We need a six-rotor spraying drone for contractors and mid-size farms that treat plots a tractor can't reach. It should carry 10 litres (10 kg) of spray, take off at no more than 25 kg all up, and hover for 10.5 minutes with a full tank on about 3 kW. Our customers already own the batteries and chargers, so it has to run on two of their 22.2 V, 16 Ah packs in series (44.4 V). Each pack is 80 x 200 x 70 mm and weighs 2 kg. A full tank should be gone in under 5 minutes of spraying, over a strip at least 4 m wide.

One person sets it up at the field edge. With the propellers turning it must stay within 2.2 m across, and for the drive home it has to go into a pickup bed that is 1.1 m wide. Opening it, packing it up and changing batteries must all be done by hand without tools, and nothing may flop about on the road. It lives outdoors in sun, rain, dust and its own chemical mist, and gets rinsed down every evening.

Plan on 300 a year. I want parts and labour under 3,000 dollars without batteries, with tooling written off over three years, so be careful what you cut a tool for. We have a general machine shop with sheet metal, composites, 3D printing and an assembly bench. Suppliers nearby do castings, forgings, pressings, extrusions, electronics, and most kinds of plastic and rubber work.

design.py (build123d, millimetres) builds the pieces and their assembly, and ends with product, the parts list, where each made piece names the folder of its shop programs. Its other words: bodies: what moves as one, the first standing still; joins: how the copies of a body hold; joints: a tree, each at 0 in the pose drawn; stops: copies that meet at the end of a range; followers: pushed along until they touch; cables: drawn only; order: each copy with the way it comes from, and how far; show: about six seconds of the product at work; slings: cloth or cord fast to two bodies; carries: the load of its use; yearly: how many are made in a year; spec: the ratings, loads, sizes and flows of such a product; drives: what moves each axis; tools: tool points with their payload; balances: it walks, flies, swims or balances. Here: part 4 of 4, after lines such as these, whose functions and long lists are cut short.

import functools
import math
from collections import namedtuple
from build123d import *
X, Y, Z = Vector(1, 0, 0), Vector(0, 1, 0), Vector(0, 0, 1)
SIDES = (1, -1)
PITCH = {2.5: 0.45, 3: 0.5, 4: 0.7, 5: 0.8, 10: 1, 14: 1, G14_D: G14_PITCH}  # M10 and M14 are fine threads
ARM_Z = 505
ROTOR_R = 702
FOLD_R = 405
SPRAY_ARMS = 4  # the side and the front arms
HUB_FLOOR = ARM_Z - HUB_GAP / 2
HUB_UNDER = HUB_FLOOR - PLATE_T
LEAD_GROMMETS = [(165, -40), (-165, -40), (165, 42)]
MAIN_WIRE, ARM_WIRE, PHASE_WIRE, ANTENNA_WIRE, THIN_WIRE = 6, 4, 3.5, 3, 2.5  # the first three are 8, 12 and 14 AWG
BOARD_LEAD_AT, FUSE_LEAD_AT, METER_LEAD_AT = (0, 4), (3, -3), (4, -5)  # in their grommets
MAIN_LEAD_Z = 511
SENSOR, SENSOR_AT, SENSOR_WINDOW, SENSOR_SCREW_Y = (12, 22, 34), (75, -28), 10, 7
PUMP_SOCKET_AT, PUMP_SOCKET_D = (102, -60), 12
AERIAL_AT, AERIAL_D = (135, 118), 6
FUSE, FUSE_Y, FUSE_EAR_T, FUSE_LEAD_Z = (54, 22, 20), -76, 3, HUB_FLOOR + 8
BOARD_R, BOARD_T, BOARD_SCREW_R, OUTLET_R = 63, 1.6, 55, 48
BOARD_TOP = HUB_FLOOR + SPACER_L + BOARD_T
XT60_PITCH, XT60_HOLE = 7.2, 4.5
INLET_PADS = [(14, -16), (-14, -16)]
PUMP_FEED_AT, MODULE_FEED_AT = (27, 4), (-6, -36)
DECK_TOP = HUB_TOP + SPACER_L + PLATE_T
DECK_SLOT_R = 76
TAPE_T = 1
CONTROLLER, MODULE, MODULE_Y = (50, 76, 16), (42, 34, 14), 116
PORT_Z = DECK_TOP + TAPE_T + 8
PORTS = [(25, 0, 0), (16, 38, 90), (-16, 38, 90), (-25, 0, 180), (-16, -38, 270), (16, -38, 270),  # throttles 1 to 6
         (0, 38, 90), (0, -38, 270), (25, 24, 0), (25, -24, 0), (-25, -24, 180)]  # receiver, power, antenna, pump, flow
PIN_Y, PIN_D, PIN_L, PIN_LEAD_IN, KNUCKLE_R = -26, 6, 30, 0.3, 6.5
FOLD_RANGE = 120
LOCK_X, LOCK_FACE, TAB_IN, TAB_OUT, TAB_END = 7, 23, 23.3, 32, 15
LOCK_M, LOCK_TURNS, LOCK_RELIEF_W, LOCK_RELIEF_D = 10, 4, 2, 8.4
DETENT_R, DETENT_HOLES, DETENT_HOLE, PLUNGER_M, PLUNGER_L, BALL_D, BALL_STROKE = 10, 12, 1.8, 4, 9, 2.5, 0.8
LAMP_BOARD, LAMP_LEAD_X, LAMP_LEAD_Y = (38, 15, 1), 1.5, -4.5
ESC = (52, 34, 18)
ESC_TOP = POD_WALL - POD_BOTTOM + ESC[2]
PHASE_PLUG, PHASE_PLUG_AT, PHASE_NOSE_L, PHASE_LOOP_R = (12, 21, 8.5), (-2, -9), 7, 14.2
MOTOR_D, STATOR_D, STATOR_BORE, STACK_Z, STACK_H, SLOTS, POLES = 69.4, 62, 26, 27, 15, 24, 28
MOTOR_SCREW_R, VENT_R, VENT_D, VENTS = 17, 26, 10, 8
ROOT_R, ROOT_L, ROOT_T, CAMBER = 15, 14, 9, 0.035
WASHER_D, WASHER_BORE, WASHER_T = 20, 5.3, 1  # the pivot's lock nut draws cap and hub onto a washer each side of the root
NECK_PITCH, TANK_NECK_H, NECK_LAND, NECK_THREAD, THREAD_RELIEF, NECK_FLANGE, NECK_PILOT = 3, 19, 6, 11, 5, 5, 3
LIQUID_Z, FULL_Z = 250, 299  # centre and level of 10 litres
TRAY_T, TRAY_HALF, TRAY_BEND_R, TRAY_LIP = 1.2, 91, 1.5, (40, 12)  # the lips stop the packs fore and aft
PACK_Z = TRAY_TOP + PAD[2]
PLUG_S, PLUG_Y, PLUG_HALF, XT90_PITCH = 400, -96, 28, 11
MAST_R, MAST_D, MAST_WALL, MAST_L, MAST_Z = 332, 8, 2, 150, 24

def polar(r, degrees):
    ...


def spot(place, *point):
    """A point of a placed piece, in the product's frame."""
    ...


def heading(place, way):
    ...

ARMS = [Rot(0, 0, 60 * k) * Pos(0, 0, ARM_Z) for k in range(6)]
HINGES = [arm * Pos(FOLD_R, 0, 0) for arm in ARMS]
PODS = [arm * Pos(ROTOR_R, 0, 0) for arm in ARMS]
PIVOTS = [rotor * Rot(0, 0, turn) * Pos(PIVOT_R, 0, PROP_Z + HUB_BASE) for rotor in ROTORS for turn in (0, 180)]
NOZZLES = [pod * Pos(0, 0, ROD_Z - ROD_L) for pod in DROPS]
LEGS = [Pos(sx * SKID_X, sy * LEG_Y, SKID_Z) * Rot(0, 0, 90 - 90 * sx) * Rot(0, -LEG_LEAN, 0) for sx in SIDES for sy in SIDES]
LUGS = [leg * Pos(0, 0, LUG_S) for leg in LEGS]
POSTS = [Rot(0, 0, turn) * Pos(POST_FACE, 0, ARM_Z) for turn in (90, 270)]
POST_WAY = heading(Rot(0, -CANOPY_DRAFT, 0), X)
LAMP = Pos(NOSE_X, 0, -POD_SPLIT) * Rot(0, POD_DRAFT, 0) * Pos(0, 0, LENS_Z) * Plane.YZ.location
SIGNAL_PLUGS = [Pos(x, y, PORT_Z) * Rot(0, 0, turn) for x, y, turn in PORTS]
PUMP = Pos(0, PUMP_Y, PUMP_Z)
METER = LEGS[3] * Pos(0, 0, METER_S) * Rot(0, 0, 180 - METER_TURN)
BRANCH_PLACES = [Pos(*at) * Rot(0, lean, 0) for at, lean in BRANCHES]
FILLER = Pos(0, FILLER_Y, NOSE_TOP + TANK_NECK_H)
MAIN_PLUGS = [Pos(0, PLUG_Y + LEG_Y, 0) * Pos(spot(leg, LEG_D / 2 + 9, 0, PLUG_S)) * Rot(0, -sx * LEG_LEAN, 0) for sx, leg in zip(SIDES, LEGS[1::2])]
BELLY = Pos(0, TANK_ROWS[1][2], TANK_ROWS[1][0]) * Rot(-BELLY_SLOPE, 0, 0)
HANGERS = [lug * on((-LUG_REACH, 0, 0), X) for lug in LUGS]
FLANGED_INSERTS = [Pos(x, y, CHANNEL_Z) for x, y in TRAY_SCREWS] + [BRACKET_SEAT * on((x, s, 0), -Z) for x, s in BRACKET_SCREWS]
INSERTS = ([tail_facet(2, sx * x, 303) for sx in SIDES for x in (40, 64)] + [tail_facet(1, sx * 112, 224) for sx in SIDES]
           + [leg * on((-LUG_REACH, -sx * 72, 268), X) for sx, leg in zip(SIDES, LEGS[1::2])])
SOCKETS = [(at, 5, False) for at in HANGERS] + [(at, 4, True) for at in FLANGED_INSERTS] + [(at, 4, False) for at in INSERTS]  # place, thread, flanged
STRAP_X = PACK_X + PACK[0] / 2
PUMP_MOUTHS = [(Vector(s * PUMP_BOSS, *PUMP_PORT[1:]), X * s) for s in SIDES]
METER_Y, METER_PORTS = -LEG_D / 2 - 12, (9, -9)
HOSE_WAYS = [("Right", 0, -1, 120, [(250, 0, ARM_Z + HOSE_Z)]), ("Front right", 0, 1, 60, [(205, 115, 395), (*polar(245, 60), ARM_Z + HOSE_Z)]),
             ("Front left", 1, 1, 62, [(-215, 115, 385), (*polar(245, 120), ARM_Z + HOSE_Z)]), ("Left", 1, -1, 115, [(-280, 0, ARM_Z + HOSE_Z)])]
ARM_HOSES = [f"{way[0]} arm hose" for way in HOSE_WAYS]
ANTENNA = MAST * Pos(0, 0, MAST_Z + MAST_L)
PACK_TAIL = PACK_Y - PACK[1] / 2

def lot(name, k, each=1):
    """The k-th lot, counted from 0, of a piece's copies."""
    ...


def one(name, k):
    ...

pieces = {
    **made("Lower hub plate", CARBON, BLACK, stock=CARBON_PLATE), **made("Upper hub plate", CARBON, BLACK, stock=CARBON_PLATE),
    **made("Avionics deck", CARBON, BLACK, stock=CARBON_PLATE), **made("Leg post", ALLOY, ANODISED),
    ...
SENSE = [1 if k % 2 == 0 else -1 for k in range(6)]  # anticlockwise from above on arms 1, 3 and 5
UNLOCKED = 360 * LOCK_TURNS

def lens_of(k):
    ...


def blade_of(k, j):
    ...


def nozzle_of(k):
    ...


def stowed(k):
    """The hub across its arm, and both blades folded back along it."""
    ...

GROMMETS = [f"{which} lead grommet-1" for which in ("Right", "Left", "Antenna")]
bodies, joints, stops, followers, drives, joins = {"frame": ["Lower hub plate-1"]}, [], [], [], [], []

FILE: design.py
for k, (hinge, pod) in enumerate(zip(HINGES, PODS)):
    arm, lock, detent, rotor, fold = (f"{name} {k + 1}" for name in ("arm", "lock", "detent", "rotor", "fold"))
    bodies[arm] = ([one(name, k) for name in ("Outer arm tube", "Hinge tongue", "Pod top", "Pod bottom", "Motor controller", "Lamp board",
                                              "Stator carrier", "Motor stator", "Motor windings", "Wave spring washer", "Phase grommet", "Phase plug", "Hinge lining")]
                   + [lens_of(k), one("Socket screw", 6 + k), one("Cross screw", 6 + k), one("Cross screw", 12 + k)]
                   + lot("Pod screw", k, 6) + lot("Lens screw", k, 2) + lot("Motor screw", k, 4) + lot("Bearing outer ring", k, 2))
    bodies[lock], bodies[detent] = [one("Lock screw", k), one("Friction pellet", k)], [one("Detent ball", k)]
    bodies[rotor] = ([one(name, k) for name in ("Motor rotor ring", "Motor bell", "Motor shaft", "Bearing spacer", "Shaft circlip", "Propeller hub", "Propeller hub cap")]
                     + lot("Bearing inner ring", k, 2) + lot("Hub screw", k, 4) + lot("Friction washer", k, 4) + lot("Pivot screw", k, 2) + lot("Pivot nut", k, 2))
    joints += [
        {"name": lock, "type": "screw", "on": "frame", "moves": lock, "at": spot(hinge, LOCK_X, TAB_OUT, 0), "axis": heading(hinge, Y),
         "pitch": PITCH[LOCK_M], "holds_by": [one("Friction pellet", k), one("Hinge fork", k)], "range": [0, UNLOCKED]},
        {"name": detent, "type": "slide", "on": "frame", "moves": detent, "at": spot(hinge, LOCK_X - DETENT_R, TAB_OUT, 0), "axis": heading(hinge, -Y), "range": [0, BALL_STROKE]},
        {"name": fold, "type": "hinge", "on": "frame", "moves": arm, "at": spot(hinge, 0, PIN_Y, 0), "axis": -Z, "range": [0, FOLD_RANGE],
         "after": {lock: UNLOCKED, **stowed(k), **stowed((k - 1) % 6)}, "holds_by": [one("Lock screw", k), one("Hinge tongue", k)]},
        {"name": rotor, "type": "hinge", "on": arm, "moves": rotor, "at": spot(pod, 0, 0, STACK_Z), "axis": Z}]
    for j, letter in enumerate("ab"):
        blade = f"blade {k + 1}{letter}"
        bodies[blade] = [blade_of(k, j), one("Blade bush", 2 * k + j)]
        joins.append([*bodies[blade][::-1], "press"])
        joints.append({"name": blade, "type": "hinge", "on": rotor, "moves": blade, "at": spot(PIVOTS[2 * k + j], 0, 0, WASHER_T + ROOT_T / 2), "axis": Z,
                       "range": [-90, 90], "holds_by": [one("Friction washer", 4 * k + 2 * j + 1), blade_of(k, j)]})
    stops += [{"joint": fold, "at": at, "between": [one("Hinge tongue", k), one("Hinge fork", k)]} for at in (0, FOLD_RANGE)]
    stops += [{"joint": lock, "at": at, "between": [one("Lock screw", k), one(name, k)]} for at, name in ((0, "Hinge tongue"), (UNLOCKED, "Keeper screw"))]
    followers.append({"joint": detent, "between": [one("Detent ball", k), one("Lock screw", k)], "toward": -1})
    drives.append({"joint": rotor, "by": [one("Motor stator", k), one("Motor rotor ring", k)], "rated": 1.5, "peak": 3, "speed": 6 * 6200})
    joins += [[one(a, k), one(b, k), how] for a, b, how in (
        ("Hinge fork", "Inner arm tube", "clamp"), ("Hinge tongue", "Outer arm tube", "clamp"), ("Pod top", "Outer arm tube", "clamp"),
        ("Pod bottom", "Outer arm tube", "clamp"), ("Arm grommet", "Inner arm tube", "press"), ("Motor controller", "Pod bottom", "glue"),
        ("Motor stator", "Stator carrier", "glue"), ("Motor rotor ring", "Motor bell", "glue"), ("Motor shaft", "Motor bell", "press"),
        ("Shaft circlip", "Motor shaft", "snap"), ("Arm plug", "Arm socket", "press"), ("Phase grommet", "Pod top", "press"),
        ("Friction pellet", "Lock screw", "press"), ("Hinge lining", "Hinge tongue", "glue"), ("Phase plug", "Motor controller", "press"),
        ("Tube plug", "Inner arm tube", "press"))]
    joins += [[name, one("Inner arm tube", k), "clamp"] for name in lot("Root clamp", k, 2)]
    joins += [[name, one("Stator carrier", k), "glue"] for name in lot("Bearing outer ring", k, 2)]  # retaining compound
    joins += [[name, one("Motor shaft", k), "press"] for name in lot("Bearing inner ring", k, 2)]  # k5
    joins.append([one("Arm socket", k), "Distribution board-1", "solder"])
    if k < SPRAY_ARMS:
        bodies[arm] += ([one(name, k) for name in ("Drop mount", "Drop root", "Drop rod", "Drop hose", "Hose union", "Union outlet collar")]
                        + [one(name, 2 * k + 1) for name in ("Hose clip", "Clip screw", "Clip nut")] + [one("Union inlet collar", k)]
                        + nozzle_of(k) + lot("Drop mount screw", k, 2) + lot("Drop bolt", k, 2) + lot("Drop nut", k, 2))
        joins += [[one(a, k), one(b, k), "press"] for a, b in (
            ("Drop root", "Drop mount"), ("Drop root", "Drop rod"), ("Nozzle body", "Drop rod"), ("Drop hose", "Nozzle body"),
            ("Drop hose", "Hose union"))]
        joins += [[f"{ARM_HOSES[k]}-1", end, "press"] for end in (one("Hose branch", HOSE_WAYS[k][1]), one("Hose union", k))]
        joins += [[one("Hose clip", 2 * k + j), one(name, k), "clamp"] for j, name in enumerate(("Inner arm tube", "Outer arm tube"))]

for k, at in enumerate(MAIN_PLUGS):  # each plug pair dangles freely on its four leads, and is pulled apart to switch off
    plug = f"plug {k + 1}"
    bodies[plug] = [one(name, k) for name in ("Main plug", "Pack plug", "Main plug sheath", "Pack plug sheath")]
    joints.append({"name": plug, "type": "hinge", "on": "frame", "moves": plug, "at": at.position, "axis": Y, "range": [-10, 10], "slack": True})

bodies["pump rotor"] = ["Pump rotor-1"]
bodies["filler cap"] = ["Filler cap-1", "Filler gasket-1", "Breather-1"]
joints += [{"name": "pump", "type": "hinge", "on": "frame", "moves": "pump rotor", "at": spot(PUMP, 0, 0, -40), "axis": Z},
           {"name": "filler cap", "type": "screw", "on": "frame", "moves": "filler cap", "at": FILLER.position, "axis": Z,
            "pitch": NECK_PITCH, "range": [0, 1620], "comes_out": True, "holds_by": ["Filler gasket-1", "Filler neck-1"]}]
drives.append({"joint": "pump", "by": ["Pump-1", "Pump rotor-1"], "rated": 0.15, "peak": 0.3, "speed": 6 * 3500})
joins += [["Mast foot-1", "Inner arm tube-1", "clamp"], ["Breather-1", "Filler cap-1", "press"], ["Pump plug-1", "Pump socket-1", "press"],
          ["Filler gasket-1", "Filler cap-1", "press"], ["Outlet gasket-1", "Outlet cap-1", "press"],
          ["Rim seal-1", "Lower hub plate-1", "glue"], ["Filler neck-1", "Tank-1", "weld"], ["Sump neck-1", "Tank-1", "weld"]]
joins += [[tape, other, "glue"] for tape, box in (("Controller tape-1", "Flight controller-1"), ("Module tape-1", "Receiver-1"), ("Module tape-2", "Power module-1"))
          for other in (box, "Avionics deck-1")]
joins += [[name, "Flight controller-1", "press"] for name in lot("Signal plug", 0, len(PORTS))]
joins += [[name, "Battery tray-1", "glue"] for name in lot("Pack pad", 0, 4)]
joins += [[name, "Lower hub plate-1", "snap"] for name in GROMMETS]
INSERT_COPIES = lot("Hanger insert", 0, len(HANGERS)) + lot("Flanged insert", 0, len(FLANGED_INSERTS)) + lot("Tank insert", 0, len(INSERTS))
joins += [[name, "Tank-1", "press"] for name in INSERT_COPIES]  # melted in with a hot punch
joins += [[one(name, k), one("Skid", k // 2), "press"] for name in ("Foam sleeve", "Skid plug") for k in range(4)]
joins += [[one(name, k), one("Landing leg", k), "clamp"] for name in ("Tank lug", "Lug cap") for k in range(4)]
joins += [[strap, other, "tie"] for strap in lot("Battery strap", 0, 2) for other in ("Battery pack-1", "Battery pack-2", "Battery tray-1")]
joins += [[tie, other, "tie"] for tie in lot("Meter tie", 0, 2) for other in ("Flow meter-1", "Landing leg-4")]
# Release collars snap in and slide 1 mm; collets grip the hoses, on which the tee, branches and unions hang
joins += [[name, one(body, k), "press"] for part, body, count, each in (
    ("Connector collar", "Hose connector", 2, 1), ("Tee inlet collar", "Hose tee", 1, 1), ("Tee outlet collar", "Hose tee", 1, 2), ("Branch collar", "Hose branch", 2, 3))
    for k in range(count) for name in lot(part, k, each)]
joins += [[one("Pack plug", k), one("Main plug", k), "press"] for k in range(2)]
joins += [[one("Balance plug", k), one("Battery pack", k), "solder"] for k in range(2)]  # its lead, to the cells' tabs
joins += [[f"{name} hose-1", end, "press"] for name, *ends in (
    ("Suction", "Outlet elbow-1", "Hose connector-1"), ("Pressure", "Hose connector-2", "Flow meter-1"), ("Meter", "Flow meter-1", "Hose tee-1"),
    ("Right feed", "Hose tee-1", "Hose branch-1"), ("Left feed", "Hose tee-1", "Hose branch-2")) for end in ends]


def laid(corners, radius, place=Pos(), body="frame"):
    """A cable's points and directions along straights between corners that are rounded off."""
    points = [spot(place, *corner) for corner in corners]
    ways = [(b - a).normalized() for a, b in zip(points, points[1:])]
    through = [(points[0], ways[0])]
    for corner, before, after in zip(points[1:], ways, ways[1:]):
        back = radius * math.tan(math.radians(before.get_angle(after)) / 2)
        through += [(corner - before * back, before), (corner + after * back, after)]
    through.append((points[-1], ways[-1]))
    kept = [a for a, b in zip(through[1:], through[2:]) if (b[0] - a[0]).dot(a[1]) > 0.5 and (a[0] - points[0]).length > 0.5]
    return [[body, list(at), list(way)] for at, way in (through[0], *kept, through[-1])]


def cable(d, finish, *runs):
    return {"d": d, "finish": finish, "through": [point for run in runs for point in run]}


def lead(d, finish, corners, place=Pos(), body="frame"):
    return cable(d, finish, laid(corners, 3.6 * d, place, body))


def plugged(wire, *ends):
    """The wire with each (end, k) fast in that battery plug."""
    for end, k in ends:
        wire["through"][end][0] = f"plug {k + 1}"
    return wire


def waved(start, end, y, waves):
    """A lead's corners along an arm tube. Its waves are the slack that the fold draws out."""
    first = (start + end - (waves - 1) * WAVE_STEP) / 2
    crests = [(first + k * WAVE_STEP, y, WAVE_H * (-1) ** k) for k in range(waves)]
    return [(start, y, 0), (start + 6, y, 0), *crests, (end - 6, y, 0), (end, y, 0)]


def phase_loop(phase):
    """A phase lead's corners from its plug to the windings. The loop lets the pod's halves part by 60 mm."""
    step, z = phase * (PHASE_WIRE + 0.1), ESC_TOP + PHASE_PLUG[2] / 2
    x, y, r = PHASE_PLUG_AT[0] + PHASE_PLUG[0], PHASE_PLUG_AT[1] - step, PHASE_LOOP_R + step
    u, v = polar(2.1, 60 + 120 * phase)
    return [(x, y, z), (x + r + 1, y, z), (x + r + 1, y + 2 * r, z), (-13 - step / 2, y + 2 * r, z), (u - VENT_R, v, z), (u - VENT_R, v, STACK_Z - 3)]


def port(k, out=4):
    return spot(SIGNAL_PLUGS[k], out, 0, 0)

# Rails
#   44.4 V: two 6S 16 Ah packs in series through the 150 A fuse; 8 AWG to the board's J1. The XT90 plugs (90 A lasting) are the isolator.
#     80 A in hover with a full tank. A Hall sensor on the plus lead measures it, and the flight controller holds the throttles to 90 A root mean square
#     over any minute, and to 180 A (1.7 times the weight) for 2 s. The board bears 180 A, and the fuse bears it for over a minute.
#     The packs have no protection board: the power module reads their voltage, and the flight controller lands at 42 V.
#   44.4 V pump: F1, 5 A, to J8 (1.4 A).
#   44.4 V avionics: F2, 3 A, to J9 and the power module (0.3 A). A fault of the pump opens F1 only.
#   5 V 3 A: power module to the flight controller, which feeds receiver, antenna with compass, and flow meter.
#   12 V 30 mA: each motor controller to its lamp board.
# Loads
#   Motors 1 to 6: board J2 to J7 (XT60, 13 A in hover, 52 A peak), 12 AWG pair through the arm, 80 A controller, three 14 AWG phase leads on an MR60 plug.
#     Throttle lead from flight controller ports 1 to 6. No brakes or encoders: the controllers sense the angle in the windings.
#   Pump: its own driver; supply and throttle (port 10) meet at the panel socket, three-core lead to the pump.
#   Sensors: antenna and compass on port 9, flow meter on port 11, receiver on port 7, power module on port 8, current sensor on the power module.
#   Stop: the radio disarms all throttles, and the flight controller does so itself if the radio fails on the ground; there is no button on the aircraft.
# Signal, auxiliary and pump leads have their return core in the same sheath, and are drawn as one line
RED, DARK, GREY = "#c0281e plastic", "black rubber", "grey plastic"
BRAID_D = 12  # a braided sleeve guards the leads across each fold, and pushes them back into the tubes as it shuts
WAVE_STEP, WAVE_H, INNER_RUN, OUTER_RUN = 30, 14, (138, FOLD_R - 60), (FOLD_R + 60 - ROTOR_R, -90)
MODULE_Z = DECK_TOP + TAPE_T + 9
cables = []
for k, (at, pod) in enumerate(zip(ARMS, PODS)):
    arm = f"arm {k + 1}"
    for s, finish in zip(SIDES, (RED, DARK)):
        y = s * XT60_PITCH / 2
        cables.append(cable(ARM_WIRE, finish,
                            laid([(OUTLET_R, y, BOARD_TOP + 22 - ARM_Z), (OUTLET_R, y, 28), (71, s * 5, 28), (84, s * 5.5, 0), (124, s * 5.5, 0), *waved(*INNER_RUN, y, 6)[1:]], 14, at),
                            laid([*waved(*OUTER_RUN, y, 4)[:-1], (-55, y, -8), (-ESC[0] / 2, y, -8)], 14, pod, arm)))
    inboard = [spot(at.inverse(), *port(k, out)) for out in (4, 22)]
    cables.append(cable(THIN_WIRE, GREY,
                        laid([*inboard, (DECK_SLOT_R, 9.5, PORT_Z - ARM_Z), (DECK_SLOT_R, 9.5, 5), (100, 6, 5), (122, 6, 5)], 9, at),
                        laid(waved(*INNER_RUN, 0, 6), 14, at)[2:], laid([*waved(*OUTER_RUN, 0, 4)[:-1], (-55, 0, -8), (-ESC[0] / 2, 0, -8)], 14, pod, arm)))
    cables.append(cable(BRAID_D, DARK, [["frame", list(spot(at, INNER_RUN[1], 0, 0)), list(heading(at, X))], [arm, list(spot(pod, OUTER_RUN[0], 0, 0)), list(heading(at, X))]]))
    cables += [cable(PHASE_WIRE, DARK, laid(phase_loop(phase), 3 * PHASE_WIRE, pod, arm)) for phase in (-1, 0, 1)]
    cables += [lead(1.2, finish, [(ESC[0] / 2, s * LAMP_LEAD_X, spot(LAMP, 0, LAMP_LEAD_Y, 0).Z), spot(LAMP, s * LAMP_LEAD_X, LAMP_LEAD_Y, 0)], pod, arm)
               for s, finish in zip(SIDES, (DARK, RED))]

for k, (sx, plug, pad, (gx, gy)) in enumerate(zip(SIDES, MAIN_PLUGS, INLET_PADS, LEAD_GROMMETS)):
    for s, finish in zip(SIDES, (RED, DARK)):
        z = PACK_Z + (52, 30)[k] + 4 * s
        cables.append(plugged(lead(MAIN_WIRE, finish, [
            (sx * STRAP_X, PACK_TAIL + 9, z), (sx * (STRAP_X + 25), PACK_TAIL + 9, z + 14),
            *(spot(plug, 0, -PLUG_HALF - out, s * XT90_PITCH / 2) for out in (26, 0))]), (-1, k)))
    x, y = gx + sx * BOARD_LEAD_AT[0], gy + BOARD_LEAD_AT[1]
    cables.append(plugged(cable(MAIN_WIRE, (RED, DARK)[k], laid([
        *(spot(plug, 0, out, sx * XT90_PITCH / 2) for out in (PLUG_HALF, y - PLUG_Y)), (x, y, 470), (x, y, MAIN_LEAD_Z), (sx * 106, y, MAIN_LEAD_Z),
        *((sx * (SENSOR_AT[0] + s * 16), SENSOR_AT[1], MAIN_LEAD_Z) for s in SIDES), (*pad, BOARD_TOP + 25), (*pad, BOARD_TOP)], 3.2 * MAIN_WIRE)), (0, k)))
    x, y = gx + sx * FUSE_LEAD_AT[0], gy + FUSE_LEAD_AT[1]
    cables.append(plugged(lead(MAIN_WIRE, (DARK, RED)[k], [  # the right pack's minus and the left pack's plus meet in the fuse
        *(spot(plug, 0, out, -sx * XT90_PITCH / 2) for out in (PLUG_HALF, y - PLUG_Y)), (x, y, 470), (x, y, MAIN_LEAD_Z),
        (sx * 110, y, MAIN_LEAD_Z), (sx * 72, y - 3, FUSE_LEAD_Z), (sx * 48, FUSE_Y, FUSE_LEAD_Z), (sx * FUSE[0] / 2, FUSE_Y, FUSE_LEAD_Z)]), (0, k)))
(meter_x, meter_y, _), (antenna_x, antenna_y) = Vector(LEAD_GROMMETS[1]) + Vector(METER_LEAD_AT), LEAD_GROMMETS[2]
SENSOR_LEAD_AT = (SENSOR_AT[0] - 4, SENSOR_AT[1] - 2)
cables += [
    lead(3, RED, [(*MODULE_FEED_AT, BOARD_TOP), (*MODULE_FEED_AT, 520), (-6, -DECK_SLOT_R, 520), (-6, -DECK_SLOT_R, MODULE_Z), (-6, MODULE[1] / 2 - MODULE_Y, MODULE_Z)]),
    lead(3, RED, [(*PUMP_FEED_AT, BOARD_TOP), (*PUMP_FEED_AT, 529), (48, -38, 529), (70, -56, 518), (*PUMP_SOCKET_AT, 518), (*PUMP_SOCKET_AT, HUB_UNDER + 9)]),
    lead(THIN_WIRE, GREY, [(*SENSOR_LEAD_AT, HUB_FLOOR + SENSOR[2]), (*SENSOR_LEAD_AT, MODULE_Z), (60, 8 - MODULE_Y, MODULE_Z), (MODULE[0] / 2, 8 - MODULE_Y, MODULE_Z)]),
    lead(THIN_WIRE, GREY, [port(6), (0, MODULE_Y - MODULE[1] / 2, PORT_Z)]),
    lead(THIN_WIRE, GREY, [port(7), (0, MODULE[1] / 2 - MODULE_Y, PORT_Z)]),
    lead(ANTENNA_WIRE, DARK, [port(8), port(8, 18), (*polar(DECK_SLOT_R, 27), PORT_Z), (*polar(DECK_SLOT_R, 27), 505), (antenna_x, antenna_y, 505), (antenna_x, antenna_y, 455),
                   (215, 36, 455), (295, 24, 490), (MAST_R - 12, 4, 570), spot(ANTENNA, -11, 4, -2.7)]),
    lead(2, GREY, [port(9), port(9, 18), (*polar(DECK_SLOT_R, -30), PORT_Z), (*polar(DECK_SLOT_R, -30), 521),
                   (PUMP_SOCKET_AT[0] + 2, PUMP_SOCKET_AT[1] + 3, 521), (PUMP_SOCKET_AT[0] + 2, PUMP_SOCKET_AT[1] + 3, HUB_UNDER + 9)]),
    lead(THIN_WIRE, DARK, [port(10), port(10, 18), (*polar(DECK_SLOT_R, 210), PORT_Z), (*polar(DECK_SLOT_R, 210), 520), (-110, -52, 503),
                           (meter_x, meter_y, 503), (meter_x, meter_y, 440), (-168, -54, 345), (-214, -62, 290), (-226, -92, 268), spot(METER, 0, METER_Y, 40), spot(METER, 0, METER_Y, 20)]),
    lead(2, DARK, [(*AERIAL_AT, HUB_UNDER + 9), (*AERIAL_AT, 512), (*polar(DECK_SLOT_R, 34), 512), (*polar(DECK_SLOT_R, 34), MODULE_Z),
                   (55, MODULE_Y - 8, MODULE_Z), (MODULE[0] / 2, MODULE_Y - 8, MODULE_Z)]),
    lead(4, DARK, [(*PUMP_SOCKET_AT, HUB_UNDER - 26), (*PUMP_SOCKET_AT, 440), (152, -112, 370), (176, -130, 245), (140, -140, 175), (85, -165, 135), spot(PUMP, 21, 7, -44)]),
]


def put(names, way=None, travel=40):
    names = [names] if isinstance(names, str) else names
    return {"put": names, "from": list(way), "travel": travel} if way is not None else {"put": names}


def lay(name, how):
    return {"put": [name], "in_place": how}


def group(name, *steps):
    return {"group": name, "steps": list(steps)}


def arm_groups(k):
    """Motor, pod and both tubes of one arm, built on the bench."""
    out, side, lamp = heading(ARMS[k], X), heading(ARMS[k], Y), heading(ARMS[k] * LAMP, Z)
    bearings = [[one(f"Bearing {ring} ring", 2 * k + j) for ring in ("outer", "inner")] for j in range(2)]
    clips = [[put(one("Hose clip", 2 * k + j), out, 150), put(one("Clip screw", 2 * k + j), -side), put(one("Clip nut", 2 * k + j), side)]
             if k < SPRAY_ARMS else [] for j in range(2)]
    foot = [put("Mast foot-1", out, 90), put("Pinch screw-13", Z)] if k == 0 else []
    return [
        group(f"bell {k + 1}", put(one("Motor bell", k)), put(one("Motor shaft", k), Z, 50), put(one("Motor rotor ring", k), -Z)),
        group(f"motor {k + 1}", put(one("Stator carrier", k)), put(bearings[1], -Z), put(one("Bearing spacer", k), -Z), put(bearings[0], -Z),
              put([one("Motor stator", k), one("Motor windings", k)], Z), put(f"@bell {k + 1}", Z),  # a mandrel centres the spacer and backs the inner rings
              put(one("Shaft circlip", k), -Z, 10), put(one("Wave spring washer", k), -Z), put(one("Pod top", k), -Z), put(lot("Motor screw", k, 4) + lot("Phase grommet", k), -Z)),
        group(f"pod {k + 1}", put(one("Pod bottom", k)), put(one("Motor controller", k), Z), put(one("Lamp board", k), lamp), put(lens_of(k), lamp),
              put(lot("Lens screw", k, 2), lamp), put(one("Phase plug", k), out, 10)),  # plugged in with the motor lying beside the open pod
        group(f"outer arm {k + 1}", put(one("Outer arm tube", k)), *clips[1], put(one("Hinge tongue", k), -out, 60),
              put([one("Cross screw", 6 + k), one("Socket screw", 6 + k)], Z), put(f"@motor {k + 1}", Z), put(one("Cross screw", 12 + k), Z),
              put(f"@pod {k + 1}", -Z), put(lot("Pod screw", k, 6)[:4], Z), put(lot("Pod screw", k, 6)[4:], -Z),
              put(one("Hinge lining", k), -Z, 15)),
        group(f"knob {k + 1}", put(one("Lock screw", k)), put(one("Friction pellet", k), out, 15)),
        group(f"pin {k + 1}", put(one("Hinge pin", k)), *(put(name, -Z, 50) for name in lot("Hinge spring", k, 2) + lot("Hinge sleeve", k))),
        group(f"whole arm {k + 1}", put(one("Inner arm tube", k)), put(one("Arm grommet", k), -out, 150), put(one("Tube plug", k), -out, 15), *clips[0], *foot, put(one("Hinge fork", k), out, 60),
              put([one("Cross screw", k), one("Socket screw", k)], Z), put(f"@outer arm {k + 1}", out), put(f"@pin {k + 1}", Z, 50),
              put(one("Hinge nut", k), -Z), put([one("Ball plunger", k), one("Detent ball", k)], side), put(f"@knob {k + 1}", side), put(one("Keeper screw", k), side)),
        put(f"@whole arm {k + 1}", out, 140), put(one("Root bolt", k), Z, 60), put(one("Root nut", k), -Z, 15), put(lot("Pinch screw", k, 2), Z), put(one("Arm plug", k), Z)]


def drop_steps(k):
    out = heading(ARMS[k], X)
    return [
        group(f"drop {k + 1}", put(one("Drop rod", k)), put(one("Drop root", k), Z), put(one("Drop mount", k), Z),
              put(lot("Drop bolt", k, 2), out), put(lot("Drop nut", k, 2), -out),
              lay(one("Drop hose", k), "threaded"), put(nozzle_of(k), -Z)),  # the hose goes into the nozzle's collet below the rod, and is drawn back with it
        put(f"@drop {k + 1}", -Z), put(lot("Drop mount screw", k, 2), -Z),
        put([one("Hose union", k), one("Union outlet collar", k), one("Union inlet collar", k)], -out, 20)]


def propeller_steps(k):
    """The blades are paired within 0.1 g, and the propeller is balanced on a mandrel before it goes on."""
    washers, blades = lot("Friction washer", k, 4), [f"bushed blade {k + 1}{letter}" for letter in "ab"]
    return [
        *(group(name, put(blade_of(k, j)), put(one("Blade bush", 2 * k + j), Z)) for j, name in enumerate(blades)),
        group(f"propeller {k + 1}", put(one("Propeller hub", k)), put(washers[::2], Z), *(put(f"@{name}", Z) for name in blades),
              put(washers[1::2], Z), put(one("Propeller hub cap", k), Z), put(lot("Pivot screw", k, 2), Z), put(lot("Pivot nut", k, 2), -Z)),
        put(f"@propeller {k + 1}", Z), put(lot("Hub screw", k, 4), Z)]


def gear_steps(j):
    """Two legs and their skid."""
    out, up = heading(LEGS[2 * j], X), heading(LEGS[2 * j], Z)
    halves = lot("Skid tee half", j, 4)
    return [
        put(lot("Landing leg", j, 2), -up, 50), put(lot("Leg bolt", j, 2), out, 35), put(lot("Leg nut", j, 2), -out),
        put(halves[::2], out), put(lot("Leg bolt", 2 + j, 2) + lot("Leg bolt", 4 + j, 2), out), put(one("Skid", j), -out), put(halves[1::2], -out),
        put(lot("Leg nut", 2 + j, 2) + lot("Leg nut", 4 + j, 2), -out),
        put(lot("Tee screw", j, 4), out), put(lot("Tee lock nut", j, 4), -out),
        *(put(one(name, 2 * j + i), Y * s, 190) for name in ("Foam sleeve", "Skid plug") for i, s in enumerate(SIDES))]


order = [
    put("Lower hub plate-1"), put("Rim seal-1", -Z),
    put(lot("Root clamp", 0, 12) + lot("Canopy post", 0, 2), Z), put(lot("Plate screw", 0, 24) + lot("Post screw", 0, 2), -Z, 15),
    put(GROMMETS, Z), put(["Pump socket-1", "Whip aerial-1"], -Z, 15), put(["Socket nut-1", "Aerial nut-1"], Z),
    put(lot("Board spacer", 0, 6), Z), put(lot("Board screw", 0, 6), -Z),
    group("board", put("Distribution board-1"), put(lot("Arm socket", 0, 6), Z)), put("@board", Z), put(lot("Board screw", 1, 6), Z),
    put("Fuse holder-1", Z), put(lot("Holder screw", 0, 2), -Z, 15), put(lot("Holder nut", 0, 2), Z),
    put("Current sensor-1", Z), put(lot("Sensor screw", 0, 2), -Z, 15),
    # While the hub is open, the main plugs' leads are pushed up through the grommets, soldered to the board and bolted to the fuse.
    *(put(bodies[f"plug {j + 1}"], X * s) for j, s in enumerate(SIDES)),  # the packs' halves come on the packs' leads
    put(lot("Leg post", 0, 4), Z),
    group("upper plate", put("Upper hub plate-1"), put(lot("Deck spacer", 0, 4), Z), put(lot("Deck screw", 0, 4), -Z)),
    put("@upper plate", Z), put(lot("Plate screw", 1, 24) + lot("Post screw", 1, 2), Z), put(lot("Leg seat", 0, 4), -Z), put(lot("Seat screw", 0, 16), Z, 60),
    *gear_steps(0), *gear_steps(1),
    *(step for k in range(6) for step in arm_groups(k)),
    put("Avionics deck-1", Z), put(lot("Deck screw", 1, 4), Z), put(["Controller tape-1", *lot("Module tape", 0, 2)], Z),
    put(["Flight controller-1", "Receiver-1", "Power module-1"], Z), *(put(one("Signal plug", k), heading(at, X), 10) for k, at in enumerate(SIGNAL_PLUGS)),
    group("pump", put("Pump bracket-1"), put(["Pump-1", "Pump rotor-1", *lot("Pump head screw", 0, 6)], -Y),
          *(put([one("Hose connector", j), one("Connector collar", j)], way) for j, (_, way) in enumerate(PUMP_MOUTHS)),
          put(lot("Pump screw", 0, 4), -Y), put(lot("Pump nut", 0, 4), Y, 12)),
    group("outlet", put("Outlet cap-1"), put("Outlet gasket-1", Z), put(["Outlet elbow-1", "Elbow collar-1"], -Z)),
    group("tray", put("Battery tray-1"), put(lot("Pack pad", 0, 4), Z), *(lay(name, "threaded") for name in lot("Battery strap", 0, 2))),  # the straps stay open until the packs are in
    group("tank", put("Tank-1"), *(put(name, heading(at, Z), 15) for name, (at, *_) in zip(INSERT_COPIES, SOCKETS)),
          put("Filler neck-1", Z), put("Sump neck-1", -Z),
          *(put(lot(name, j, 2), heading(LUGS[2 * j], X), 55) for name in ("Tank lug", "Lug screw") for j in range(2)), put(lot("Lug keeper screw", 0, 4), -Y),
          put("@tray", Z), put(lot("Tray washer", 0, 4), Z), put(lot("Tray screw", 0, 4), Z), put("@outlet", -Z),
          put("@pump", heading(BELLY, -Z)), *(put(lot(name, 0, 4), heading(BELLY, -Z)) for name in ("Bracket washer", "Bracket screw"))),
    put("@tank", -Z, 120),
    *(put(lot(name, j, each), heading(LUGS[2 * j], X)) for name, each in (("Lug cap", 2), ("Lug cap screw", 4)) for j in range(2)),
    put("Pump plug-1", -Z, 12), put("Flow meter-1", heading(METER, -Y)), *(lay(name, "tied") for name in lot("Meter tie", 0, 2)),
    *(lay(f"{name} hose-1", "threaded") for name in ("Suction", "Pressure", "Meter")),
    put(["Hose tee-1", "Tee inlet collar-1", *lot("Tee outlet collar", 0, 2)], Y, 20),
    *(lay(f"{name} feed hose-1", "threaded") for name in ("Right", "Left")),
    *(put([one("Hose branch", j), *lot("Branch collar", j, 3)], heading(at, Z), 20) for j, at in enumerate(BRANCH_PLACES)),
    *(step for k in range(SPRAY_ARMS) for step in drop_steps(k)), *(lay(f"{name}-1", "threaded") for name in ARM_HOSES),
    put("Mast-1", Z), put(["Antenna base-1", "Antenna dome-1"], Z), put(lot("Mast set screw", 0, 2), -Y),
    *({"put": [one("Battery pack", j), one("Balance plug", j)], "path": [[0, 0, TRAY_LIP[1]], [0, -240, 0]]} for j in range(2)),
    group("filler", put("Filler cap-1"), put("Filler gasket-1", -Z), put("Breather-1", Z)), put("@filler", Z, 20),
    put("Canopy-1", Z, 100), *(put(one("Canopy screw", j), heading(at, POST_WAY)) for j, at in enumerate(POSTS)),
    *(step for k in range(6) for step in propeller_steps(k)),
]

SPIN = {f"rotor {k + 1}": stowed(k)[f"rotor {k + 1}"] + 1440 * SENSE[k] for k in range(6)}

product = {
    "name": "Agricultural spraying hexacopter drone",
    "yearly": 300,
    "pieces": pieces,
    "bodies": bodies,
    "joins": joins,
    "joints": joints,  # the drop rods also bend aside on their silicone roots, and the outlet cap unscrews
    "stops": stops,
    "followers": followers,
    "slings": [[f"{name}-1", "frame", f"arm {k + 1}"] for k, name in enumerate(ARM_HOSES)],  # soft hoses, fast at both ends, that bend over the folds
    "drives": drives,
    "tools": [{"on": "Tank-1", "at": [0, 0, LIQUID_Z], "payload_kg": 10}],
    "balances": True,  # it flies
    "cables": cables,
    "order": order,
    "show": [{"light": True, "seconds": 0.3},
             {"move": {**SPIN, "pump": 1440}, "seconds": 3.5, "steady": True},
             {"move": {**{name: to for k in range(6) for name, to in stowed(k).items() if name.startswith("blade")},
                       **{f"lock {k + 1}": UNLOCKED for k in range(6)}}, "seconds": 1},
             {"move": {f"fold {k + 1}": FOLD_RANGE - 3 for k in range(6)}, "seconds": 1.5}],
    "carries": [{"on": ["Tank-1"], "newtons": 100}],
    "spec": {"grams": 15000, "volts": 44.4, "watts": 3000, "run_hours": 0.175, "use": "outdoor", "rpm": 3800,
             "flows": [{"of": "water", "bar": 3, "in": spot(FILLER, 0, 0, -10), "out": spot(at, 0, 0, -5), "bore": 3} for at in NOZZLES]},
}
